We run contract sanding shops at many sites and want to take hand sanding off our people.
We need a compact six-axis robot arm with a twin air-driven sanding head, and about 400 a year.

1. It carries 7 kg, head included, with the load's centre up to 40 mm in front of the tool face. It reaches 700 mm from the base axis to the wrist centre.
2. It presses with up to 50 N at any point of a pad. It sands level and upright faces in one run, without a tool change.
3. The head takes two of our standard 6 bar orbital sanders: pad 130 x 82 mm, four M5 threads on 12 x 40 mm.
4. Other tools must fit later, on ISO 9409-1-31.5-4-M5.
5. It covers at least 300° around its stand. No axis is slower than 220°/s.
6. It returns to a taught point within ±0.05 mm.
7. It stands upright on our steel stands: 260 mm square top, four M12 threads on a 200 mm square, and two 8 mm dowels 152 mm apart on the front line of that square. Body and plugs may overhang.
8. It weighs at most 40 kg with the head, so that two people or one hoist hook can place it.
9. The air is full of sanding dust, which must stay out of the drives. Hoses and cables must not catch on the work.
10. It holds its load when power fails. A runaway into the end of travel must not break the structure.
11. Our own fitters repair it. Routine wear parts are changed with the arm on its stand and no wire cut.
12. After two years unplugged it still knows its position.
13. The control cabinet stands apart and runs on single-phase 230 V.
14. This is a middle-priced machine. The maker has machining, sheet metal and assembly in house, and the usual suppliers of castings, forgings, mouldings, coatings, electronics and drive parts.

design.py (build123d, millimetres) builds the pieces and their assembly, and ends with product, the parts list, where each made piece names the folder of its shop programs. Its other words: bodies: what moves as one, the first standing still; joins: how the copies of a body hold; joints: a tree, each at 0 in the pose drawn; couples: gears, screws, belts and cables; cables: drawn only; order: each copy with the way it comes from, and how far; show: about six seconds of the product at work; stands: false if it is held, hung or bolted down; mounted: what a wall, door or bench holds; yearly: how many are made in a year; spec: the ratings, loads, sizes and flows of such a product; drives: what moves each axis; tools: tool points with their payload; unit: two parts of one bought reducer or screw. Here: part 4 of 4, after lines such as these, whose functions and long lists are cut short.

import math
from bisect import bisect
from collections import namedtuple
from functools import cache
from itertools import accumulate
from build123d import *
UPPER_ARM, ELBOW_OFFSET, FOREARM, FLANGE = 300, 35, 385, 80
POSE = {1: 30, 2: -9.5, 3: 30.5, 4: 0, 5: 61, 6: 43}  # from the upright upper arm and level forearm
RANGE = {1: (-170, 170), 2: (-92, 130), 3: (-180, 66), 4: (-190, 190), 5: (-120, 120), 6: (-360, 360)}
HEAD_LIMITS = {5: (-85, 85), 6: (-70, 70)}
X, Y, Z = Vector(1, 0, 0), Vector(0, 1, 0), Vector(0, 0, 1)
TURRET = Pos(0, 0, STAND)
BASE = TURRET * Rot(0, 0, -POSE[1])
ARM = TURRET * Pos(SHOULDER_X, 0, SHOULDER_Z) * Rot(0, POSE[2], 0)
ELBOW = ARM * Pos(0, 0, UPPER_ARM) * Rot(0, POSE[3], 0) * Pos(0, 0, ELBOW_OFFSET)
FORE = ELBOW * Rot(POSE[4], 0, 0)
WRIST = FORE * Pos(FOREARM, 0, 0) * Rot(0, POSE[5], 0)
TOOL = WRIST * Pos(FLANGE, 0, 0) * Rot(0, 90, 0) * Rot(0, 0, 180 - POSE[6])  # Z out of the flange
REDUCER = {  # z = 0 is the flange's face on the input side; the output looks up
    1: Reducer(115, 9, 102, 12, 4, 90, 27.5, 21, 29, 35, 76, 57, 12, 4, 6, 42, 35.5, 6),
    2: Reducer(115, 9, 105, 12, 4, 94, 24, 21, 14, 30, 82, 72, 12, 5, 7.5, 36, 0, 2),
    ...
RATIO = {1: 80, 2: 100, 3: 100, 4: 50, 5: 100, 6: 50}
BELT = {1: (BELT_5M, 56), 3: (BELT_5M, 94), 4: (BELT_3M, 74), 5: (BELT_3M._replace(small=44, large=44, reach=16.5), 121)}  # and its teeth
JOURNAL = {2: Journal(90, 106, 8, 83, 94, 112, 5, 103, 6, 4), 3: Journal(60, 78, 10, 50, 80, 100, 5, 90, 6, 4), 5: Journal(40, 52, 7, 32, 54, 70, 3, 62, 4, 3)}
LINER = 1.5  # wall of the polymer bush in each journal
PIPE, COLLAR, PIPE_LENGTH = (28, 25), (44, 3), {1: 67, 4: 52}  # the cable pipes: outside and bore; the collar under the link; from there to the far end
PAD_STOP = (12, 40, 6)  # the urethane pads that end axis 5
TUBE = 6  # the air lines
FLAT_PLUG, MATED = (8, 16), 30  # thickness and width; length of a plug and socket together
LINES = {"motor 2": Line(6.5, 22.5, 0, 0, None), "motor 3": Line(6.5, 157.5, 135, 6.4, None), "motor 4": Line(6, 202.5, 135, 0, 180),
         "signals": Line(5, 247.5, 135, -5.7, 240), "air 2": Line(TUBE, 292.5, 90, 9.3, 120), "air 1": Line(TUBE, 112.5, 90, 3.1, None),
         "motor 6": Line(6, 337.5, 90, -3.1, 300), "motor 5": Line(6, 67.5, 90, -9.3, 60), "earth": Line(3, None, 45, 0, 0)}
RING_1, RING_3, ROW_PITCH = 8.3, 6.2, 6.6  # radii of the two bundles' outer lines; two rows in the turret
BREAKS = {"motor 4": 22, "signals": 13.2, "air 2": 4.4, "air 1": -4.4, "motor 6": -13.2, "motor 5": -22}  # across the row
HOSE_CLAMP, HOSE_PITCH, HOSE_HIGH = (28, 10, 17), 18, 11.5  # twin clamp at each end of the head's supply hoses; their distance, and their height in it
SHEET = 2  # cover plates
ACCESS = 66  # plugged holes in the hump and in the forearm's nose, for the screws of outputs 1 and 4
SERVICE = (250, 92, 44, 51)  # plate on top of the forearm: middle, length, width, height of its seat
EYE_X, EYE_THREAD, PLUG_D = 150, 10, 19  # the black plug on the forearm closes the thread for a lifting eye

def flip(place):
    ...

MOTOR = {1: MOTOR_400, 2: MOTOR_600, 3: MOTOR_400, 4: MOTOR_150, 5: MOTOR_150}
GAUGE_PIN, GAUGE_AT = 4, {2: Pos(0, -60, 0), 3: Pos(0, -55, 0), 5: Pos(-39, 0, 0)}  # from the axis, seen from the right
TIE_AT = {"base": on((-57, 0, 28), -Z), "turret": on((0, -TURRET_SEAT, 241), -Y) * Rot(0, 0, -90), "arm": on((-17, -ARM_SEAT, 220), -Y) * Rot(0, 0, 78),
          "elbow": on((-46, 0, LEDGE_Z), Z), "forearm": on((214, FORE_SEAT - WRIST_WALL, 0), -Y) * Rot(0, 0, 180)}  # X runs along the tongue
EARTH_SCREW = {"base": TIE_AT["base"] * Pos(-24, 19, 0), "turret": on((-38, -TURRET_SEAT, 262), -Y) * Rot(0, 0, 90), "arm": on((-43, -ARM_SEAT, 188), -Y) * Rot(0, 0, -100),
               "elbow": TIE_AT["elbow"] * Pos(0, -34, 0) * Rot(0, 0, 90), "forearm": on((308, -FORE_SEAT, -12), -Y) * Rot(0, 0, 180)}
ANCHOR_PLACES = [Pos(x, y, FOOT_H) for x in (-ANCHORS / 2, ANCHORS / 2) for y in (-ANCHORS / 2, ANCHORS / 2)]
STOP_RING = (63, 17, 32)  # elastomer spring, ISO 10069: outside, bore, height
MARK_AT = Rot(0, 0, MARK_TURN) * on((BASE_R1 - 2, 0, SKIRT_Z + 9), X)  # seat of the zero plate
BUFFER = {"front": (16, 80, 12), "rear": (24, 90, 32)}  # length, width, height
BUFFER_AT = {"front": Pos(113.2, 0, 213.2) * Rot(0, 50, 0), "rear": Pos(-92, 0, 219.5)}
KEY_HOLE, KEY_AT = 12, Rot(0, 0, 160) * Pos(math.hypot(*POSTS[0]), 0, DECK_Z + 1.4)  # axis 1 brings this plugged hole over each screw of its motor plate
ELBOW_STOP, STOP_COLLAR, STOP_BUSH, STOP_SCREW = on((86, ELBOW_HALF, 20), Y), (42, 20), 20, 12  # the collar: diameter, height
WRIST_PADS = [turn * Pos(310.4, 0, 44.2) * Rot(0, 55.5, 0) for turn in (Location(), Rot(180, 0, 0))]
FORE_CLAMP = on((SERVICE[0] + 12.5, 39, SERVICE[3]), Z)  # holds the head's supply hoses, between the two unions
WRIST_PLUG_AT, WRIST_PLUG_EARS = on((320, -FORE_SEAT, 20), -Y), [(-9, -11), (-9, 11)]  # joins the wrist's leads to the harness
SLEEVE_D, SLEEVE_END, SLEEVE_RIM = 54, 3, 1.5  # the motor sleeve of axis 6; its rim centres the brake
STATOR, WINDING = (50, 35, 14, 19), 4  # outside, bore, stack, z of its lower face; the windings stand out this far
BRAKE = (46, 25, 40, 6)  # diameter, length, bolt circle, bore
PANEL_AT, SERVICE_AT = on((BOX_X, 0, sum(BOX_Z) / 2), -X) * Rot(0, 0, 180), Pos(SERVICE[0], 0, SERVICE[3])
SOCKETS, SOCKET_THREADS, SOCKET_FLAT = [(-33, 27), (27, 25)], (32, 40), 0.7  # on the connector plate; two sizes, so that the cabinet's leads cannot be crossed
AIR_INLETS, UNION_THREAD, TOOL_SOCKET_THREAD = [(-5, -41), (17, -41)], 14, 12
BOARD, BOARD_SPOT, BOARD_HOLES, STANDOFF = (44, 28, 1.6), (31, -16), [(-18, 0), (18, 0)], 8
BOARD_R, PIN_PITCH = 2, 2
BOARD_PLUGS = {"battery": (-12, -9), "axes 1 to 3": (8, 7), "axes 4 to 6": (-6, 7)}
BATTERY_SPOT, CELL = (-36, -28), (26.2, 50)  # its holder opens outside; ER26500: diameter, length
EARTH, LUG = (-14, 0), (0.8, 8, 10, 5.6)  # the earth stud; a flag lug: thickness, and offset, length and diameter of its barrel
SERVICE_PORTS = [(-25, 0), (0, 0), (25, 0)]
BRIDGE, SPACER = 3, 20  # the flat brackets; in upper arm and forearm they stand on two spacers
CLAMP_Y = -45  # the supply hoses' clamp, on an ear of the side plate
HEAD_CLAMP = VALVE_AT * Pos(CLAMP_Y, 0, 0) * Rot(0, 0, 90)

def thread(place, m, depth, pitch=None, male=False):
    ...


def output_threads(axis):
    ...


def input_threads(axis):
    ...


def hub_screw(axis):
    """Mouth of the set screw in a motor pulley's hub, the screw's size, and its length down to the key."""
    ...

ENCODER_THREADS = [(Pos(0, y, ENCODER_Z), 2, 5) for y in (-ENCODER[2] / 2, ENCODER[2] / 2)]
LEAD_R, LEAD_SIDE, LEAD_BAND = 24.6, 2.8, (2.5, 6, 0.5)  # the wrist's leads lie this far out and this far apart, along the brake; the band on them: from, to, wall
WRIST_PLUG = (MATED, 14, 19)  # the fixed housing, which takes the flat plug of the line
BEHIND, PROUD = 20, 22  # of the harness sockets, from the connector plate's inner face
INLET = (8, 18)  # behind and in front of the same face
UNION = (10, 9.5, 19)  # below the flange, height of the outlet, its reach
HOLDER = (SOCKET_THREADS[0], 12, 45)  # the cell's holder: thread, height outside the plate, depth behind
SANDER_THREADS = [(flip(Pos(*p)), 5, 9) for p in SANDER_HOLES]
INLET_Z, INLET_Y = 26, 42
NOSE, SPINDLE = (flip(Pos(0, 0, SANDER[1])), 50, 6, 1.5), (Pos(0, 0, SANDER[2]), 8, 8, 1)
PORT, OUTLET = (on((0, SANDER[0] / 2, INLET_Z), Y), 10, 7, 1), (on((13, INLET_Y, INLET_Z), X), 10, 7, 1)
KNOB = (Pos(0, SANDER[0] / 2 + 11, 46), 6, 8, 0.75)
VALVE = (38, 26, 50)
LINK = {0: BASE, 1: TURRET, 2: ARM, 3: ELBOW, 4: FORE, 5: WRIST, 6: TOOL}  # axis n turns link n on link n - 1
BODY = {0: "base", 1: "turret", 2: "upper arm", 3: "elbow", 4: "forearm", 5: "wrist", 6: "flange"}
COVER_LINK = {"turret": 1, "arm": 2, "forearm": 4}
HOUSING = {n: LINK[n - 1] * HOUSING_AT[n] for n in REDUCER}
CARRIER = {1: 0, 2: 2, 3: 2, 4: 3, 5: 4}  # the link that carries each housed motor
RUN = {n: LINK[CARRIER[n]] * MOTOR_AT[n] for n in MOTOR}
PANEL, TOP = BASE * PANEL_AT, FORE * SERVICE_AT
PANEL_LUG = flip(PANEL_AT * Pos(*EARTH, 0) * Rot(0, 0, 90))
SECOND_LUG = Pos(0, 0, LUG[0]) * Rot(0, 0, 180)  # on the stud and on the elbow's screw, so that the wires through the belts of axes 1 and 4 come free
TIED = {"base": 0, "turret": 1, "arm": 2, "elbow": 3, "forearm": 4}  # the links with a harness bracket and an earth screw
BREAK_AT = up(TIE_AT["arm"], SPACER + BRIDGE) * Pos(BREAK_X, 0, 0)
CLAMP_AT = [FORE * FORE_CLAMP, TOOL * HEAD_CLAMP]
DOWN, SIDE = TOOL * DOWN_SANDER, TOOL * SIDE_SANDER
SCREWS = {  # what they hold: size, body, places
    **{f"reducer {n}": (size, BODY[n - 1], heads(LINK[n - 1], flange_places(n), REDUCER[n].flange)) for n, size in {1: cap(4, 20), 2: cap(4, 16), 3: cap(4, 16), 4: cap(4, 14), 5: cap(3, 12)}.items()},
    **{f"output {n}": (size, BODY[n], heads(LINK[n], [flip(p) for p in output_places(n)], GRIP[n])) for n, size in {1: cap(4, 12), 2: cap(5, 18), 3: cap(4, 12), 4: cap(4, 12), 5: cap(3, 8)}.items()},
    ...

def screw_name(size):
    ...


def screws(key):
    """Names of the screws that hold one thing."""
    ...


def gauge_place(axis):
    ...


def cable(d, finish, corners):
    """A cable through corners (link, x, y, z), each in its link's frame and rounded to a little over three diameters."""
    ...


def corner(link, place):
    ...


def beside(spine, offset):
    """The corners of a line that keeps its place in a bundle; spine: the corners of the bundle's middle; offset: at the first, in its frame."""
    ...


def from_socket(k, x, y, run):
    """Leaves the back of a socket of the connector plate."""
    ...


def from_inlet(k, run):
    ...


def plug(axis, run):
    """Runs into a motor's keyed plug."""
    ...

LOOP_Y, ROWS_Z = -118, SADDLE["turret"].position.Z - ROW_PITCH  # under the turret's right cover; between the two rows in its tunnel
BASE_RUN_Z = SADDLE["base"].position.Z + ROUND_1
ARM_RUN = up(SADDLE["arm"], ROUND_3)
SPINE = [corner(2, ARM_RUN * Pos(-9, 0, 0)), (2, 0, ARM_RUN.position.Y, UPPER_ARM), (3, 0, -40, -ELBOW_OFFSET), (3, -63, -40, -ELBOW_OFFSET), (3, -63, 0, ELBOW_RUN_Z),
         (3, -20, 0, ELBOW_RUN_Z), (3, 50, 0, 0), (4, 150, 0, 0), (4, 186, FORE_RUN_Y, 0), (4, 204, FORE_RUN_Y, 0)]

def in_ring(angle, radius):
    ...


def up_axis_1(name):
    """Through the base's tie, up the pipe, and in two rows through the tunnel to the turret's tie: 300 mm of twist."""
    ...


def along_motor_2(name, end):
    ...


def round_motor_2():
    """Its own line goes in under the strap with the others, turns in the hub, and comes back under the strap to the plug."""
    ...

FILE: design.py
def at_break(name, end, run):
    """Leaves one side of the line connector."""
    return [corner(2, BREAK_AT * Pos(end * (MATED / 2 + x), BREAKS[name], FLAT_PLUG[1] / 2)) for x in (0, run)]


def to_break(name):
    """From the base; in one row beside motor 3, and out through its window."""
    x = ROW_PITCH * (list(BREAKS).index(name) - 3) - 34
    return [*up_axis_1(name), *along_motor_2(name, -34), (2, x, -43, 124), (2, x, BREAK_AT.position.Y - FLAT_PLUG[1] / 2, 124), *at_break(name, -1, 3)[::-1]]


def on_spine(name):
    x, y, _ = in_ring(LINES[name].second, RING_3)
    return beside(SPINE, (ARM_RUN * Pos(0, -x, -y)).position - ARM_RUN.position)


def from_break(name):
    return [*at_break(name, 1, 6.5), *on_spine(name)]


def to_port(k, z):
    """Rises from z to a port of the service plate."""
    return [(4, SERVICE[0] + SERVICE_PORTS[k][0], 0, height) for height in (z, SERVICE[3] + SHEET - UNION[0])]


def at_wrist_plug(end, high, run):
    return [corner(4, WRIST_PLUG_AT * Pos(end * (WRIST_PLUG[0] / 2 + x), 0, high)) for x in (run, 0)]


def round_axis_5(x, z, high):
    """From the band on the brake out through the journal, and in a slack turn under the cover to the plug: 220 mm for the axis to bend."""
    y, loop = WRIST_PLUG_AT.position.Y - high, 25
    return [(5, x, -LEAD_R, z), (5, x, y, z), (4, FOREARM, y, -loop), (4, FOREARM + loop, y, -loop), (4, FOREARM + loop, y, WRIST_PLUG_AT.position.Z), at_wrist_plug(1, high, 0)[0]]


def to_tool(k):
    """From a union of the service plate through the forearm's clamp, in a free bow of 380 on the left side to the head's clamp, and on to the valve block.
    Within the head's limits the bow keeps 10 from the arm, and bends no tighter than 40"""
    x, z, side = SERVICE[0] + SERVICE_PORTS[k][0], SERVICE[3] + HOSE_HIGH, (2 * k - 3) * HOSE_PITCH / 2
    fore = [corner(4, FORE_CLAMP * Pos(side, y, HOSE_HIGH)) for y in (-7, 31)]
    head = [corner(6, HEAD_CLAMP * Pos(-side, y, HOSE_HIGH)) for y in (95, CLAMP_Y + VALVE[0] / 2)]
    return [(4, x, UNION[2], z), (4, x, UNION[2] + 3.5, z), *fore, (4, 305 + side, 165, -45), *head]


def on_lug(link, end, run, lug=Location()):
    """Leaves one end of a lug's barrel."""
    n, place = (0, PANEL_LUG) if link == "plate" else (TIED[link], EARTH_SCREW[link])
    return [corner(n, place * lug * Pos(end * (LUG[2] / 2 + x), LUG[1], LUG[3] / 2 + 0.1)) for x in (0, run)]


def on_board(name, pin, run):
    return [corner(0, flip(PANEL_AT * Pos(*BOARD_SPOT, SHEET - STANDOFF)) * Pos(*BOARD_PLUGS[name], BOARD[2] + z) * Pos(PIN_PITCH * pin, 0)) for z in (0, run)]


def from_cell(pin, run):
    """Leaves the plus or the minus tag on the bottom of the cell's holder."""
    return [corner(0, PANEL_AT * Pos(BATTERY_SPOT[0] + 8, BATTERY_SPOT[1] + 4 - 8 * pin, SHEET - HOLDER[2] - z)) for z in (0, run)]


def line(name, finish, corners):
    return cable(LINES[name].d, finish, corners)


# Supply, from the cabinet through two sockets of different size. The fuses, the earth leakage breaker and the stop button are there;
# the button opens the amplifiers' contactor, and the brakes close. The arm runs behind guards.
# A motor's line is no jacketed cable: it is loose fine-stranded ETFE cores, greased, in a braided sleeve, so that they slide as it twists.
# It holds three phases and earth (600 V, 1.3 across at 0.5 mm2, 1.1 at 0.34), a brake pair (0.9), and a screened three-pair encoder lead (3.2).
#   230 V amplifiers: motors 1 and 3 (400 W) 2.8 A, 8.4 A peak; motor 2 (600 W) 3.8 A, 11.4 A peak; 0.5 mm2 in 6.5 mm lines, socket M32.
#   Motors 4 and 5 (150 W) 1.4 A, 4.2 A peak; 0.34 mm2 in 6 mm lines, socket M40.
#   48 V amplifier: motor 6 (frameless), held to 2.8 A and 7.2 A peak for its reducer's sake; 0.34 mm2 in a 6 mm line, socket M40,
#   to the plug in the forearm, where the leads of stator, brake and encoder join it.
#   24 V, 2 A, from the cabinet's brake relays: a pair to each brake (0.3 A) in its motor's line.
#   5 V, 0.6 A, from the amplifiers: supply and serial data to each absolute encoder, in its motor's line.
#   3.6 V, 0.3 mA, from the cell through the battery board's fuse and diode: keeps the encoders' turn count for three years without mains;
#   it joins the lines at the sockets. The cell is changed from outside, under its screw cap.
#   24 V, 1 A, and ten signals: from socket M40 to the tool socket on the forearm, which the sanding head leaves free.
#   Earth, 1.5 mm2: from socket M32 to the stud of the connector plate, and on to a screw of its own in base, turret, upper arm, elbow and forearm.
#   The wrist has nothing over 48 V, from a protected supply.
#   The lines of motors 4 to 6, the signals and the air part at the plugs in the upper arm (250 V; 8 A on the phases and earth). An unplugged encoder keeps its count on its own capacitor.
#   Air, 6 bar now and at least 6.7 once the feed is raised, switched in the cabinet: a 6 x 4 line for each sander (200 l/min at 1 bar of loss) through the service plate to the valve block.
#   Inside the arm, where they lie on motors 2 and 5, the lines are soft fluoropolymer tube, good for 7 bar at 100 C
BLACK, BLUE, ORANGE, RED, GREEN = "black rubber", "#2a6fd0 plastic", "#e06a10 plastic", "#c0281e plastic", "#7fb22a plastic"
EARTH_SPINE = on_spine("earth")
CABLES = [
    cable(LINES["motor 3"].d, ORANGE, [*from_socket(0, -8, 3, 62), (0, -40, 36, 20), *plug(1, 40)]),
    line("motor 2", ORANGE, [*from_socket(0, -1, 6, 40), *up_axis_1("motor 2"), *round_motor_2()]),
    line("motor 3", ORANGE, [*from_socket(0, 6, 3, 44), *up_axis_1("motor 3"), *along_motor_2("motor 3", -28.5), *plug(3, 14)]),
    line("motor 4", ORANGE, [*from_socket(1, -9, 6, 44), *to_break("motor 4")]),
    line("motor 5", ORANGE, [*from_socket(1, -8, -3, 30), *to_break("motor 5")]),
    line("motor 6", ORANGE, [*from_socket(1, 1, -2, 30), *to_break("motor 6")]),
    line("signals", BLACK, [*from_socket(1, 0, 7, 38), *to_break("signals")]),
    line("air 1", BLUE, [*from_inlet(0, 20), *to_break("air 1")]),
    line("air 2", BLUE, [*from_inlet(1, 16), *to_break("air 2")]),
    line("motor 4", ORANGE, [*from_break("motor 4")[:-4], (3, 24, -12, 12), (3, 22, -50, -2), (3, -25, -46, 3), *plug(4, 36)]),
    line("motor 5", ORANGE, [*from_break("motor 5")[:-1], (4, 220, 0, -6), *plug(5, 24)]),
    line("motor 6", ORANGE, [*from_break("motor 6")[:-1], (4, 222, -2, 0), *at_wrist_plug(-1, 10, 76)]),
    line("signals", BLACK, [*from_break("signals")[:-1], *to_port(0, 6)]),
    line("air 1", BLUE, [*from_break("air 1"), *to_port(1, 12)]),
    line("air 2", BLUE, [*from_break("air 2"), (4, 241, 10.5, 23.2), *to_port(2, 23.2)]),
    cable(3, ORANGE, [(5, STATOR[3] - WINDING, 1 - BRAKE[0] / 2, 0), (5, SLEEVE_END + 2, -LEAD_R, 0), *round_axis_5(-12.6, 0, 12.5)]),
    cable(2, BLACK, [(5, -14, 0.4 - BRAKE[0] / 2, -LEAD_SIDE), (5, -10, -LEAD_R, -LEAD_SIDE), *round_axis_5(7, -LEAD_SIDE, 9.5)]),
    cable(2, BLACK, [(5, -30, -8.3, 4), (5, -29, -22, 11.5), (5, -18, -22.4, 10.5), (5, -8, -LEAD_R, LEAD_SIDE), *round_axis_5(7, LEAD_SIDE, 15.5)]),
    *[cable(1.2, colour, corners) for pin, colour in enumerate((RED, BLACK)) for corners in (
        [*from_cell(pin, 7), *on_board("battery", pin, 22 + 3 * pin)[::-1]],
        [*on_board("axes 1 to 3", pin, 20), *from_socket(0, PIN_PITCH * pin + 2, -10, 7)[::-1]],
        [*on_board("axes 4 to 6", pin, 23), *from_socket(1, PIN_PITCH * pin + 4, -14, 10)[::-1]])],
    line("earth", GREEN, [*from_socket(0, 10, -3, 13), (0, -99, 6, 126), *on_lug("plate", 1, 31)[::-1]]),
    line("earth", GREEN, [*on_lug("plate", 1, 11, SECOND_LUG), (0, -104, 15, 74), (0, -92, -36, 72), (0, -62, -36, 62), *on_lug("base", 1, 11)[::-1]]),
    line("earth", GREEN, [*on_lug("plate", -1, 12), (0, -100, 4, 66), (0, -96, 0, BASE_RUN_Z), *up_axis_1("earth")[1:-1], (1, -14, -108, ROWS_Z + 4), (1, -40, -108, ROWS_Z + 6), *on_lug("turret", -1, 14)[::-1]]),
    line("earth", GREEN, [*on_lug("turret", 1, 14), (1, -30, -128, 280), (2, 24, -128, 22), along_motor_2("earth", -34)[1], (2, -7, -46, 72), (2, -13, -43, 124), (2, -13, -92, 124), *on_lug("arm", 1, 14)[::-1]]),
    line("earth", GREEN, [*on_lug("arm", -1, 11), (2, 9, -84, 199), (2, 7, -107.7, 203), *EARTH_SPINE[:3], (3, -34, -34, -32), *on_lug("elbow", 1, 15, SECOND_LUG)[::-1]]),
    line("earth", GREEN, [*on_lug("elbow", 1, 10), *EARTH_SPINE[4:], (4, 228, -2, -8), (4, 232, -47, -24), *on_lug("forearm", 1, 12)[::-1]]),
    cable(TUBE, BLACK, to_tool(1)),
    cable(TUBE, BLACK, to_tool(2)),
    cable(6, BLACK, [(6, -67, 19, -1), (6, -67, 45, -1), (6, 30, 45, 3), (6, 59, INLET_Y, 34), (6, 59, INLET_Y, 59)]),
    cable(6, BLACK, [(6, -91, 6, 3), (6, -103, 6, 6), (6, -140, 4, 30), (6, -140, -42, 30), (6, -62, -48, 36), (6, -62, -10, 38)]),
    cable(4, BLUE, [(6, -54, 19, -9), (6, -54, 38, -9), (6, 36, 37, -8), (6, 68, 34, 22), (6, 36, INLET_Y, 52), (6, 36, INLET_Y, 65)]),
    cable(4, BLUE, [(6, -54, 19, 6), (6, -54, 34, 6), (6, 22, 33, 0), (6, 46, 33, 28), (6, 28, INLET_Y, 52), (6, 28, INLET_Y, 65)]),
]


# ================================================================ pieces
def made(name, material, finish):
    return {name: {"folder": name.lower().replace(" ", "_"), "material": material, "finish": finish}}


def bought(name, what, finish, grams, threads=(), **more):
    return {name: {"bought": what, "finish": finish, "grams": grams, **({"threads": list(threads)} if threads else {}), **more}}


def female(threads):
    return [thread(*t) for t in threads]


REDUCER_SOLD = {  # name; grams of housing, output and input
    1: ("hollow strain wave reducer size 25, 80:1, with crossed roller bearing and seals", 1430, 420, 200),
    2: ("compact strain wave reducer size 32, 100:1, with crossed roller bearing and seals", 1600, 580, 220),
    3: ("flat strain wave reducer size 25, 100:1, with crossed roller bearing and seals", 880, 390, 130),
    4: ("flat hollow strain wave reducer size 25, 50:1, with crossed roller bearing and seals", 840, 330, 110),
    5: ("flat strain wave reducer size 17, 100:1, with crossed roller bearing and seals", 210, 140, 40),
    6: ("high-torque strain wave reducer size 14, 50:1, with crossed roller bearing and seals", 330, 80, 35),
}
MOTOR_SOLD = {150: (340, 130, 60, 115), 400: (850, 380, 110, 260), 600: (1200, 380, 110, 380)}  # grams of stator, brake, encoder and rotor
SANDER_SOLD = "pneumatic orbital sander with pad 130 x 82, 6 bar, 170 l/min"
HOLDER_SOLD = "sealed panel holder M32 for one C cell, with screw cap"
PIECES = {}
for entry in [
    *[made(n, "aluminium A356", "white paint") for n in ("Base", "Turret", "Upper arm", "Elbow housing", "Forearm", "Wrist housing")],
    *[made(n, "PC-ABS V0", "white plastic") for n in ("Turret cover right", "Turret cover left", "Arm cover right", "Arm cover left", "Forearm cover", "Elbow cover")],
    *[made(f"{n} gasket", "rubber NBR", "light grey rubber") for n in ("Turret", "Arm", "Forearm", "Elbow")],
    *[made(n, "aluminium 6061-T6", "aluminium") for n in ("Reducer pulley 5M", "Reducer pulley 3M", "Reducer pulley J4", "Journal J2", "Journal J3", "Journal J5", "Motor sleeve", "Tool block", "Sander bracket")],
    *[made(n, "aluminium 5052-H32", "aluminium") for n in ("Motor plate J1", "Motor plate J3", "Motor plate J4", "Motor plate J5", "Motor shim", "Arm harness bracket", "Plug bracket", "Connector plate")],
    *[made(f"Cable pipe J{n}", "acetal (POM)", "white plastic") for n in PIPE_LENGTH], made("Stop pin", "alloy steel 42CrMo4", "blackened steel"),
    made("Turret harness bracket", "mild steel S235", "zinc steel"),
    made("Rotor shaft", "steel C45", "steel"), made("Tool flange", "steel C45", "blackened steel"), made("Seal ring", "aluminium 6061-T6", "black anodised aluminium"),
    made("Bottom plate", "aluminium 5052-H32", "aluminium"),
    *[made(n, "aluminium 5052-H32", "black anodised aluminium") for n in ("Zero plate", "Service plate")],
    made("Side plate", "aluminium 5052-H32", "aluminium"),
    made("Battery board", "FR4", "green plastic"),
    *[bought(f"Reducer J{n} {part}", what, "blackened steel" if (n, part) == (6, "housing") else "steel", g, female(t), material="alloy steel")
      for n, (what, *grams) in REDUCER_SOLD.items() for part, g, t in zip(("housing", "output", "input"), grams, ((), output_threads(n), input_threads(n)))],
    *[bought(f"Motor {w} {part}", f"AC servo motor {w} W 230 V, {6700 if w == 150 else 6500} rpm at most, with 24 V holding brake and absolute encoder", finish, g)
      for w, grams in MOTOR_SOLD.items() for part, finish, g in zip(("stator", "brake", "encoder", "rotor"), ("black paint", "dark grey paint", "black plastic", "steel"), grams)],
    *[bought(name, f"timing pulley HTD {BELT[n][0].pitch}M, {BELT[n][0].small} teeth, flanged, keyed bore {MOTOR[n].shaft}", "aluminium", g, female([hub_screw(n)]), material="aluminium")
      for name, n, g in (("Motor pulley 5M", 1, 50), ("Motor pulley 3M", 4, 18), ("Motor pulley J5", 5, 43))],
    *[bought(f"Belt J{n}", f"timing belt HTD {teeth * b.pitch}-{b.pitch}M-{b.width}", "black rubber", round(teeth * b.pitch * b.width / 270), material="rubber CR") for n, (b, teeth) in BELT.items()],
    *[bought(f"Bearing J{n} {ring} ring", "sealed thin section ball bearing {} x {} x {}".format(*JOURNAL[n][:3]), "steel", g, material="bearing steel")
      for n, g in ((2, 55), (3, 52), (5, 17)) for ring in ("outer", "inner")],
    *[{f"Rotor bearing {ring} ring": {"bought": "BEARING 608"}} for ring in ("outer", "inner")],
    bought("Wrist motor stator", "frameless torque motor 50 x 14, 48 V, 0.42 N m", "copper", 112), bought("Wrist motor rotor", "frameless torque motor 50 x 14, 48 V, 0.42 N m", "steel", 49),
    bought("Wrist brake", "spring brake 24 V 0.5 N m", "blackened steel", 170, female(ENCODER_THREADS)), bought("Wrist brake disc", "spring brake 24 V 0.5 N m", "steel", 20),
    bought("Wrist encoder", "absolute kit encoder 17 bit 5 V", "black plastic", 10), bought("Wrist encoder hub", "absolute kit encoder 17 bit 5 V", "aluminium", 3),
    bought("Lip seal", "shaft seal 40 x 52 x 5", "black rubber", 6, material="rubber NBR"), bought("Dust ring", "V-ring seal V-110L, for shafts of 105 to 115", "black rubber", 10, material="rubber NBR"),
    *[bought(f"Liner J{n}", f"flanged polymer bush {j.bore - 2 * LINER:g} x {j.bore}", "light grey plastic", round(j.bore / 7), material="PA66") for n, j in JOURNAL.items()],
    bought("Stop ring", "elastomer spring ISO 10069, {} x {} x {}, urethane 90 Shore A".format(*STOP_RING), "#c0281e rubber", 110, material="urethane rubber"),
    bought("Stop pad", "urethane pad {} x {} x {}, 90 Shore A".format(*PAD_STOP), "light grey rubber", 3.5, material="urethane rubber"),
    *[bought(f"{end.title()} buffer", "urethane block {} x {} x {}, 90 Shore A".format(*size), "white rubber", round(math.prod(size) * 0.0012), material="urethane rubber") for end, size in BUFFER.items()],
    bought("Stop collar", "urethane stop collar {} x {}, 95 Shore A, on a steel bush of {}, for M{}".format(*STOP_COLLAR, STOP_BUSH, STOP_SCREW), "light grey rubber", 56),
    bought("Gauge plug", f"push-in sealing plug {GAUGE_PIN}", "black rubber", 0.2, material="rubber NBR"),
    bought("Key hole plug", f"hole plug {KEY_HOLE}", "white rubber", 1, material="rubber EPDM"),
    bought("Plate washer", "heavy washer DIN 7349 M5", "zinc steel", 2.4, material="steel"),
    *[bought(f"Slot washer M{m}", f"heavy washer DIN 7349 M{m}", "zinc steel", g, material="steel") for m, g in ((3, 0.45), (4, 1.25))],
    bought("Eye plug", f"nylon screw plug M{EYE_THREAD}", "black plastic", 1, [thread(Location(), EYE_THREAD, 8, male=True)], material="PA66"),
    *[bought(name, f"hole plug {ACCESS}", "white rubber", 12, material="rubber EPDM") for name in ("Harness lid", "Access plug")],
    *[bought(name, f"circular rear-mount panel socket M{m}, keyed, 13 power poles 250 V 13 A and {poles} signal poles", "nickel", g, [thread(flip(Location()), m, PROUD, 1.5, True)])
      for name, m, poles, g in zip(("Harness socket", "Wrist harness socket"), SOCKET_THREADS, (24, 36), (70, 95))],
    *[bought(name, f"panel nut M{m} x 1.5", "nickel", g, [thread(Pos(0, 0, 5), m, 5, 1.5)]) for name, m, g in zip(("Socket nut", "Wrist socket nut"), SOCKET_THREADS, (13, 22))],
    bought("Wrist plug", "keyed plug and socket with cable clamps, 12 poles 60 V 8 A", "black plastic", 10),
    bought("Line connector", "modular connector: a frame with four keyed flat plugs {} x {}, 14 poles 250 V, four of them power contacts of 8 A, latched singly, and two push-in couplers for 6 mm tube".format(*FLAT_PLUG), "black plastic", 30),
    bought("Hose clamp", "split twin clamp for two 6 mm hoses, with rubber lining, for M4", "black plastic", 4, material="PA66"),
    bought("Air inlet", "push-in bulkhead union for 6 mm tube, M14 x 1", "nickel", 16, [thread(flip(Location()), UNION_THREAD, INLET[1], 1, True)]),
    bought("Lead band", "heat-shrink band, adhesive lined", "black plastic", 1, material="polyolefin"),
    bought("Tool socket", "circular panel socket M12, 12 poles, 30 V 1.5 A, keyed", "nickel", 12, [thread(Location(), TOOL_SOCKET_THREAD, UNION[0], 1, True)]),
    bought("Tool socket nut", "panel nut M12 x 1", "nickel", 3, [thread(Pos(0, 0, 4), TOOL_SOCKET_THREAD, 4, 1)]),
    bought("Air union", "push-in bulkhead elbow for 6 mm tube, M14 x 1", "black plastic", 16, [thread(Location(), UNION_THREAD, UNION[0], 1, True)]),
    bought("Union nut", "panel nut M14 x 1", "nickel", 3, [thread(Pos(0, 0, 4), UNION_THREAD, 4, 1)]),
    bought("Earth lug", "flag ring terminal M4, for two wires of 1.5 mm2", "nickel", 2, material="copper"),
    *[bought(name, "nylon tie 4.8 wide, closed round the harness", "black plastic", 1, material="PA66") for name in ("Base cable tie", "Turret cable tie", "Arm cable tie", "Motor strap")],
    bought("Spacer", f"aluminium round spacer M4 x {SPACER}, plain, outside 8", "aluminium", 2, material="aluminium"),
    bought("Encoder battery", "lithium primary cell ER26500 3.6 V 8.5 Ah", "#6a4fb0 plastic", 53),
    bought("Battery holder", HOLDER_SOLD, "black plastic", 18, [thread(Location(), HOLDER[0], 10, 1.5, True), thread(flip(Pos(0, 0, HOLDER[1] - 8)), HOLDER[0], 8, 1.5, True)]),
    bought("Battery cap", HOLDER_SOLD, "black plastic", 6, [thread(Pos(0, 0, HOLDER[1]), HOLDER[0], 8, 1.5)]),
    bought("Sander motor", SANDER_SOLD, "#c8161a paint", 260, [*female([*SANDER_THREADS, PORT]), thread(*NOSE, True)]),
    bought("Sander shroud", SANDER_SOLD, "aluminium", 150, female([NOSE, SPINDLE])),
    bought("Sander pad", SANDER_SOLD, "#c8161a plastic", 110, [thread(*SPINDLE, True)]),
    bought("Sanding sponge", "self-adhesive sanding sponge 130 x 84 x 36", "black foam", 25),
    bought("Sander inlet", "brass elbow M10 x 1", "brass", 30, [thread(*PORT, True), thread(*OUTLET)]),
    bought("Sander regulator", "in-line air regulator M10 x 1 with push-in ports", "black plastic", 45, [thread(*OUTLET, True)]),
    bought("Sander throttle", "air throttle valve M10 x 1", "aluminium", 35, [thread(*PORT, True), thread(*KNOB)]),
    bought("Throttle knob", "air throttle valve M10 x 1", "black plastic", 3, [thread(*KNOB, True)]),
    bought("Valve block", "pneumatic manifold with three flow control valves, 7 bar", "dark grey anodised aluminium", 120),
    {"Earth stud": {"bought": "STUD M4x10"}, "Earth nut": {"bought": "ISO4032 M4"}},
    {"Standoff": {"bought": f"STANDOFF M3x{STANDOFF}"}, "Dowel": {"bought": "ISO2338 5x10"}, "Anchor washer": {"bought": "ISO7089 M12", "finish": "blackened steel"}},
    *[{screw_name(size): {"bought": size, "finish": "zinc steel"}} for size, _, _ in SCREWS.values()],
]:
    PIECES.update(entry)

MOTOR_COPY = {1: (400, 1), 2: (600, 1), 3: (400, 2), 4: (150, 1), 5: (150, 2)}


def motor(axis, *parts):
    return ["Motor {} {part}-{}".format(*MOTOR_COPY[axis], part=part) for part in parts or ("stator", "brake", "encoder", "rotor")]


def reducer(axis, *parts):
    return [f"Reducer J{axis} {part}-1" for part in parts or ("housing", "output", "input")]


def pulley(axis, kind):
    return f"{kind} pulley " + {1: "5M-1", 3: "5M-2", 4: "3M-1" if kind == "Motor" else "J4-1", 5: "J5-1" if kind == "Motor" else "3M-1"}[axis]


def bearing(axis):
    return [f"Bearing J{axis} {ring} ring-1" for ring in ("outer", "inner")]


def numbers(name, *which):
    return [f"{name}-{k}" for k in which]


def first(*names):
    return [f"{name}-1" for name in names]


DOWN_UNIT = first("Sander motor", "Sander shroud", "Sander pad", "Sander inlet", "Sander regulator")
SIDE_UNIT = [f"Sander {part}-2" for part in ("motor", "shroud", "pad")] + first("Sanding sponge", "Sander throttle", "Throttle knob")
CLINCHED = [*numbers("Standoff", 1, 2), "Earth stud-1"]
TONGUE = {"turret": "Turret harness bracket-1", "arm": "Plug bracket-1", **{link: f"Arm harness bracket-{k}" for k, link in enumerate(("base", "elbow", "forearm"), 1)}}
TIE = {"base": "Base cable tie-1", "turret": "Turret cable tie-1", "arm": "Arm cable tie-1", "elbow": "Arm cable tie-2", "forearm": "Arm cable tie-3"}
SPACERS = {"arm": numbers("Spacer", 1, 2), "forearm": numbers("Spacer", 3, 4)}
WASHERS = {1: numbers("Plate washer", 1, 2), 3: numbers("Slot washer M3", 1, 2, 3, 4), 4: numbers("Slot washer M4", 1, 2), 5: numbers("Slot washer M3", 5, 6, 7, 8)}
EARTH_LUG = {link: f"Earth lug-{n + 2}" for link, n in TIED.items()}
CASTING = dict(enumerate(first("Base", "Turret", "Upper arm", "Elbow housing", "Forearm", "Wrist housing", "Tool flange")))
BODIES = {
    "base": [],
    "turret": [*first("Turret cover right", "Turret cover left", "Cable pipe J1", "Harness lid", "Zero plate", "Front buffer", "Rear buffer", "Key hole plug", "Gauge plug"), *numbers("Turret gasket", 1, 2)],
    "upper arm": [*first("Arm cover right", "Arm cover left", "Dust ring", "Motor strap", "Line connector"), *numbers("Arm gasket", 1, 2), "Gauge plug-2"],
    "elbow": [*first("Elbow cover", "Elbow gasket", "Motor shim", "Stop collar"), "Earth lug-8"],
    "forearm": [*first("Cable pipe J4", "Service plate", "Tool socket", "Eye plug", "Access plug", "Wrist plug"), *numbers("Forearm cover", 1, 2), *numbers("Forearm gasket", 1, 2),
                *numbers("Air union", 1, 2), *numbers("Union nut", 3, 4), "Tool socket nut-1", *numbers("Stop pad", 1, 2), "Gauge plug-3", "Hose clamp-1"],
    "wrist": first("Motor sleeve", "Wrist motor stator", "Rotor bearing outer ring", "Wrist brake", "Wrist encoder", "Lead band", "Seal ring", "Lip seal"),
    "flange": [*first("Tool block", "Dowel", "Side plate", "Sander bracket", "Valve block"), *DOWN_UNIT, *SIDE_UNIT, "Hose clamp-2"],
    **{f"input {n}": [*reducer(n, "input"), pulley(n, "Reducer")] for n in BELT},
    **{f"rotor {n}": [*motor(n, "rotor"), pulley(n, "Motor")] for n in BELT},
    "rotor 2": motor(2, "rotor") + reducer(2, "input"),
    "rotor 6": first("Rotor shaft", "Wrist motor rotor", "Rotor bearing inner ring", "Wrist brake disc", "Wrist encoder hub") + reducer(6, "input"),
}
for n in REDUCER:
    BODIES[BODY[n - 1]] += reducer(n, "housing") + (first(f"Belt J{n}", f"Motor plate J{n}") + WASHERS[n] if n in BELT else []) + ([f"Journal J{n}-1", f"Liner J{n}-1", bearing(n)[1]] if n in JOURNAL else [])
    BODIES[BODY[n]] += [CASTING[n], *reducer(n, "output"), *(bearing(n)[:1] if n in JOURNAL else [])]
for n in MOTOR:
    BODIES[BODY[CARRIER[n]]] += motor(n, "stator", "brake", "encoder")
for link, n in TIED.items():
    BODIES[BODY[n]] += [TONGUE[link], TIE[link], EARTH_LUG[link], *SPACERS.get(link, ())]
for key, (_, body, _) in SCREWS.items():
    BODIES[body] += screws(key)


# ================================================================ joints and order of assembly
def way(frame, v=Z):
    return (frame * Pos(v)).position - frame.position


def hinge(name, on_body, moves, place, **more):
    return {"name": name, "type": "hinge", "on": on_body, "moves": moves, "at": place.position, "axis": way(place), **more}


AXIS = {1: HOUSING[1], 2: flip(HOUSING[2]), 3: flip(HOUSING[3]), 4: HOUSING[4], 5: flip(HOUSING[5]), 6: flip(HOUSING[6])}
# N m lasting and peak, none above the reducer's own limit or what the motor gives after the drag of seals and grease; degrees a second.
# Axis 4: 0.477 N m by 56 to 28 is 0.95; less 0.55 of drag, by 50, is 20, at 6670 rpm.
RATING = {1: (87, 137, 300), 2: (135, 233, 250), 3: (75, 110, 250), 4: (20, 62, 400), 5: (20, 37, 400), 6: (9, 23, 450)}


def put(names, frame, v, travel):
    return {"put": names, "from": way(frame, v), "travel": travel}


def drive_in(key, travel=60):
    return put(screws(key), SCREWS[key][2][0], Z, travel)


def group(name, start, *steps):
    return {"group": name, "steps": [{"put": start}, *steps]}


def belt_drive(n, frame, v, travel):
    """Motor, plate and pulley go in together; the belt is laid on, and the plate is drawn back until it is taut."""
    return [group(f"motor {n}", motor(n), put([f"Motor plate J{n}-1"], RUN[n], Z, 40), drive_in(f"motor {n}", 130), put([pulley(n, "Motor")], RUN[n], Z, 40), drive_in(f"hub {n}")),
            put([f"@motor {n}"], frame, v, travel),
            {"put": [f"Belt J{n}-1"], "in_place": "wound"},  # an endless belt, slipped over the open side of the large pulley
            put(WASHERS[n], SCREWS[f"plate {n}"][2][0], Z, 30), drive_in(f"plate {n}", travel)]


def cover_steps(link, names):
    frame = LINK[COVER_LINK[link]]
    return [step for k, (side, v) in enumerate((("right", -Y), ("left", Y)))
            for step in (put([f"{link.title()} gasket-{k + 1}"], frame, v, 80), put([names[k]], frame, v, 80), drive_in(f"{link} {side}", 80))]


def harness_steps(link, travel=60):
    """The earth lugs and the bracket of a link. The forearm's bracket goes in by the window, and then back to its place."""
    frame, earth = LINK[TIED[link]] * TIE_AT[link], LINK[TIED[link]] * EARTH_SCREW[link]
    tongue = {"put": [TONGUE[link]], "path": [way(frame, -X) * 22, way(frame) * travel]} if link == "forearm" else put([TONGUE[link]], frame, Z, travel)
    lugs = [EARTH_LUG[link]] + ["Earth lug-8"] * (link == "elbow")
    return [*[put([lug], earth, Z, travel) for lug in lugs], drive_in(f"{link} earth", travel),
            *([put(SPACERS[link], frame, Z, travel + SPACER)] if link in SPACERS else []), tongue, drive_in(f"{link} bracket", travel)]


ORDER = [
    {"put": ["Base-1"]},
    put(reducer(1), BASE, Z, 60), drive_in("reducer 1"), put(["Stop ring-1"], BASE, Z, 50), put(["Stop pin-1"], BASE, Z, 60), *harness_steps("base"),

    put([pulley(1, "Reducer")], BASE, -Z, 180), drive_in("pulley 1", 180), *belt_drive(1, BASE, -Z, 180),
    put(["Cable pipe J1-1"], TURRET, Z, 80), put(["Turret-1"], TURRET, Z, 40), drive_in("output 1", 220), put(["Zero plate-1"], MARK_AT, Z, 30), drive_in("zero plate"),
    *[put([f"{end.title()} buffer-1"], p, Z, 20) for end, p in BUFFER_AT.items()], put(["Key hole plug-1"], TURRET, Z, 20),
    group("upper arm", ["Upper arm-1"], put(["Dust ring-1"], ARM, Y, 40), put(bearing(2), ARM, -Y, 40)), put(["@upper arm"], ARM, Z, 160),
    put(reducer(2), ARM, Y, 80), drive_in("reducer 2"), drive_in("output 2", 200), put(["Journal J2-1"], ARM, -Y, 60), drive_in("journal 2"), put(["Liner J2-1"], ARM, -Y, 60),
    put(motor(2), ARM, -Y, 200), drive_in("motor 2", 200),
    put(["Elbow housing-1"], ARM, Z, 200), put(reducer(3), ARM, Y, 60), drive_in("reducer 3"), drive_in("output 3", 200),
    group("journal 3", ["Journal J3-1"], put(bearing(3), ARM, Y, 30)), put(["@journal 3"], ARM, -Y, 60), drive_in("journal 3"), put(["Liner J3-1"], ARM, -Y, 60),
    put(["Stop collar-1"], ELBOW, Y, 90), drive_in("stop", 90), *harness_steps("elbow", 80),
    put([pulley(3, "Reducer")], ARM, Y, 40), drive_in("pulley 3"), *belt_drive(3, ARM, Y, 160),
    group("reducer 4", reducer(4), put([pulley(4, "Reducer")], ELBOW, -X, 30), drive_in("pulley 4")), put(["@reducer 4"], ELBOW, X, 90), drive_in("reducer 4"),
    put(["Motor shim-1"], ELBOW, Z, 60), *belt_drive(4, ELBOW, Z, 100),
    put(["Cable pipe J4-1"], FORE, X, 70), put(["Forearm-1"], FORE, X, 40), drive_in("output 4", 340), put(["Access plug-1"], FORE, X, 130),
    *[put([f"Stop pad-{k}"], FORE * p, Z, 40) for k, p in enumerate(WRIST_PADS, 1)], *harness_steps("forearm", 90), put(["Wrist plug-1"], FORE, -Y, 40), drive_in("wrist plug"),
    put(["Wrist housing-1"], FORE, X, 130), put(reducer(5), FORE, Y, 50), drive_in("reducer 5"), drive_in("output 5", 120),
    group("journal 5", ["Journal J5-1"], put(bearing(5), FORE, Y, 30)), put(["@journal 5"], FORE, -Y, 50), drive_in("journal 5"), put(["Liner J5-1"], FORE, -Y, 50),
    put([pulley(5, "Reducer")], FORE, Y, 40), drive_in("pulley 5"), *belt_drive(5, FORE, Y, 140),
    group("rotor 6", ["Rotor shaft-1"], put(["Wrist motor rotor-1"], WRIST, X, 50), put(first("Rotor bearing outer ring", "Rotor bearing inner ring"), WRIST, -X, 50)),
    group("motor 6", ["Motor sleeve-1"], put(["Wrist motor stator-1"], WRIST, X, 50), put(["@rotor 6"], WRIST, X, 90),
          put(first("Wrist brake", "Wrist brake disc"), WRIST, -X, 50), drive_in("brake"), put(first("Wrist encoder", "Wrist encoder hub"), WRIST, -X, 30), drive_in("encoder"),
          put(["Lead band-1"], WRIST, -X, 50)),  # the leads lie along the brake as the motor goes in, and are drawn out through the journal
    put(["@motor 6"], WRIST, X, 100), put(reducer(6), WRIST, X, 40), put(["Seal ring-1"], WRIST, X, 30), drive_in("reducer 6"),
    group("tool flange", ["Tool flange-1"], put(["Dowel-1"], TOOL, Z, 20)),  # pressed on the bench, so that no force goes through reducer 6
    put(["@tool flange"], WRIST, X, 30), drive_in("output 6"), put(["Lip seal-1"], WRIST, X, 30),
    group("service plate", ["Service plate-1"], put([*numbers("Air union", 1, 2), "Tool socket-1"], TOP, Z, 30), put([*numbers("Union nut", 3, 4), "Tool socket nut-1"], TOP, -Z, 30)),
    put(["@service plate"], TOP, Z, 40), drive_in("service plate"), put(["Eye plug-1"], FORE, Z, 20),
    group("connector plate", ["Connector plate-1"], put(CLINCHED, PANEL, Z, 20), put(["Battery holder-1"], PANEL, Z, 60), put(["Socket nut-2"], PANEL, -Z, 60),
          put(first("Battery board", "Earth lug"), PANEL, -Z, 40), put(["Earth lug-7"], PANEL, -Z, 40), drive_in("board"), put(["Earth nut-1"], PANEL, -Z, 40),
          put(first("Harness socket", "Wrist harness socket") + numbers("Air inlet", 1, 2), PANEL, -Z, 60),
          put(["Socket nut-1", "Wrist socket nut-1", *numbers("Union nut", 1, 2)], PANEL, Z, 60)),
    *harness_steps("turret"), *harness_steps("arm"),
    *[put([f"Gauge plug-{k}"], gauge_place(n), Z, 60) for k, n in enumerate(GAUGE_AT, 1)],
    # The harness is no step here. Its two finished halves are drawn in now, line by line and flat plugs first: the lower one from the base, through the open hump
    # and past motor 2, the upper one from the forearm backward. They meet at the line connector
    put(["Line connector-1"], ARM, -Y, 40), drive_in("line connector"), {"put": [*TIE.values(), "Motor strap-1"], "in_place": "tied"},
    {"put": ["Harness lid-1"], "path": [Z * 10, X * 150]},  # it slides in under the hub, and comes out the same way
    put(["@connector plate"], PANEL, Z, 70), drive_in("connector plate"), put(["Encoder battery-1"], PANEL, Z, 70), put(["Battery cap-1"], PANEL, Z, 30),
    put(["Bottom plate-1"], BASE, -Z, 30), drive_in("bottom plate"),
    *cover_steps("turret", first("Turret cover right", "Turret cover left")), *cover_steps("arm", first("Arm cover right", "Arm cover left")),
    *cover_steps("forearm", numbers("Forearm cover", 1, 2)),
    put(["Elbow gasket-1"], ELBOW, Z, 60), put(["Elbow cover-1"], ELBOW, Z, 60), drive_in("elbow cover"),
    put(["Tool block-1"], TOOL, Z, 20), drive_in("tool block"),
    group("down sander", DOWN_UNIT[:2], put(["Sander pad-1"], DOWN, Z, 30), put(["Sander inlet-1"], DOWN, Y, 30), put(["Sander regulator-1"], DOWN, X, 60),
          put(["Sander bracket-1"], DOWN, -Z, 30), drive_in("down sander")),
    group("side sander", SIDE_UNIT[:2], put(["Sander pad-2"], SIDE, Z, 30), put(["Sanding sponge-1"], SIDE, Z, 30), put(SIDE_UNIT[-2:], SIDE, Y, 30),
          put(["Side plate-1"], SIDE, -Z, 30), drive_in("side sander"), put(["Valve block-1"], SIDE, Z, 130), drive_in("valve", 130)),
    put(["@side sander"], TOOL, -X, 30), drive_in("side plate", 30), put(["@down sander"], TOOL, X, 90), drive_in("sander bracket"),
    *[step for k, (n, p) in enumerate(zip((4, 6), CLAMP_AT), 1) for step in (put([f"Hose clamp-{k}"], p, Z, 30), drive_in(f"{BODY[n]} hoses", 40))],
    *[{"put": [name], "path": [way(BASE) * 40, way(BASE, Vector(p.position.X, p.position.Y, 0))]}
      for names in (numbers("Anchor washer", 1, 2, 3, 4), screws("anchors")) for name, p in zip(names, ANCHOR_PLACES)],
]


def move(seconds, *angles):
    return {"move": {f"axis {n}": a for n, a in enumerate(angles, 1)}, "seconds": seconds}


product = {
    "name": "Six-axis robot arm, 7 kg and 700 mm, with twin sanding head",
    "yearly": 400,
    "pieces": PIECES,
    "bodies": BODIES,
    "joins": [
        *[[bearing(n)[0], CASTING[n], "glue"] for n in JOURNAL], *[[bearing(n)[1], f"Journal J{n}-1", "press"] for n in JOURNAL],  # glue: retaining compound
        *[[f"Liner J{n}-1", f"Journal J{n}-1", "press"] for n in JOURNAL], ["Lead band-1", "Wrist brake-1", "glue"],
        ["Stop ring-1", "Base-1", "press"], ["Stop pin-1", "Stop ring-1", "press"], *[[name, "Forearm-1", "glue"] for name in numbers("Stop pad", 1, 2)],
        *[[name, "Turret-1", "glue"] for name in first("Front buffer", "Rear buffer")],
        ["Rotor bearing outer ring-1", "Motor sleeve-1", "glue"], ["Rotor bearing inner ring-1", "Rotor shaft-1", "press"], ["Wrist motor stator-1", "Motor sleeve-1", "glue"],
        *[[name, "Rotor shaft-1", "glue"] for name in first("Wrist motor rotor", "Wrist encoder hub", "Reducer J6 input")],
        ["Lip seal-1", "Seal ring-1", "press"], ["Dowel-1", "Tool flange-1", "press"], *[[name, "Connector plate-1", "press"] for name in CLINCHED],
        ["Dust ring-1", "Upper arm-1", "press"],  # it is stretched on
        ["Harness lid-1", "Turret-1", "press"], ["Access plug-1", "Forearm-1", "press"], ["Key hole plug-1", "Turret-1", "press"],
        *[[f"Gauge plug-{k}", CASTING[n - 1], "press"] for k, n in enumerate(GAUGE_AT, 1)],
        *[[TIE[link], TONGUE[link], "tie"] for link in TIED], ["Motor strap-1", "Motor 600 brake-1", "tie"],
        ["Sanding sponge-1", "Sander pad-2", "glue"],
    ],
    "joints": [
        *[hinge(f"axis {n}", BODY[n - 1], BODY[n], AXIS[n], range=[end - POSE[n] for end in RANGE[n]]) for n in AXIS],
        *[hinge(f"input {n}", BODY[n - 1], f"input {n}", AXIS[n]) for n in BELT],
        *[hinge(f"rotor {n}", BODY[CARRIER[n]], f"rotor {n}", RUN[n]) for n in MOTOR],
        hinge("rotor 6", "wrist", "rotor 6", AXIS[6]),
    ],
    "couples": [
        *[{"follows": f"{'input' if n in BELT else 'rotor'} {n}", "drive": f"axis {n}", "ratio": -RATIO[n] - (n == 2), "between": reducer(n, "input", "output"), "unit": True} for n in RATIO],
        *[{"follows": f"rotor {n}", "drive": f"input {n}", "between": [pulley(n, "Motor"), pulley(n, "Reducer")], "belt": f"Belt J{n}-1"} for n in BELT],
    ],
    "drives": [{"joint": f"axis {n}", "by": motor(n, "stator", "rotor") if n in MOTOR else first("Wrist motor stator", "Wrist motor rotor"),
                "rated": rated, "peak": peak, "speed": speed, "brake": True} for n, (rated, peak, speed) in RATING.items()],
    "tools": [{"on": "Tool flange-1", "at": TOOL.position, "payload_kg": 7,
               "limits": {f"axis {n}": [end - POSE[n] for end in ends] for n, ends in HEAD_LIMITS.items()}}],
    "cables": CABLES,
    "order": ORDER,
    "show": [
        move(1, 30, 30, -5, 0, -17, -30), move(0.6, 55, 36, -13, 0, -15, -55), move(0.6, 25, 42, -22, 0, -12, -25), move(0.5, 25, 10, -15, 0, 13, 0),
        move(1.2, -115, 20, -25, 0, 13, -110), move(0.6, -115, 36, -13, 0, -15, -110), move(0.6, -116, 23, -17, 20, -18, -97), move(1.1, 0, 0, 0, 0, 0, 0),
    ],
    "stands": False,
    "mounted": ["Base-1", *screws("anchors")],  # bolted to the user's stand
    "spec": {"grams": 30000, "mates": [["Tool flange-1", "PCD 31.5"]]},
}
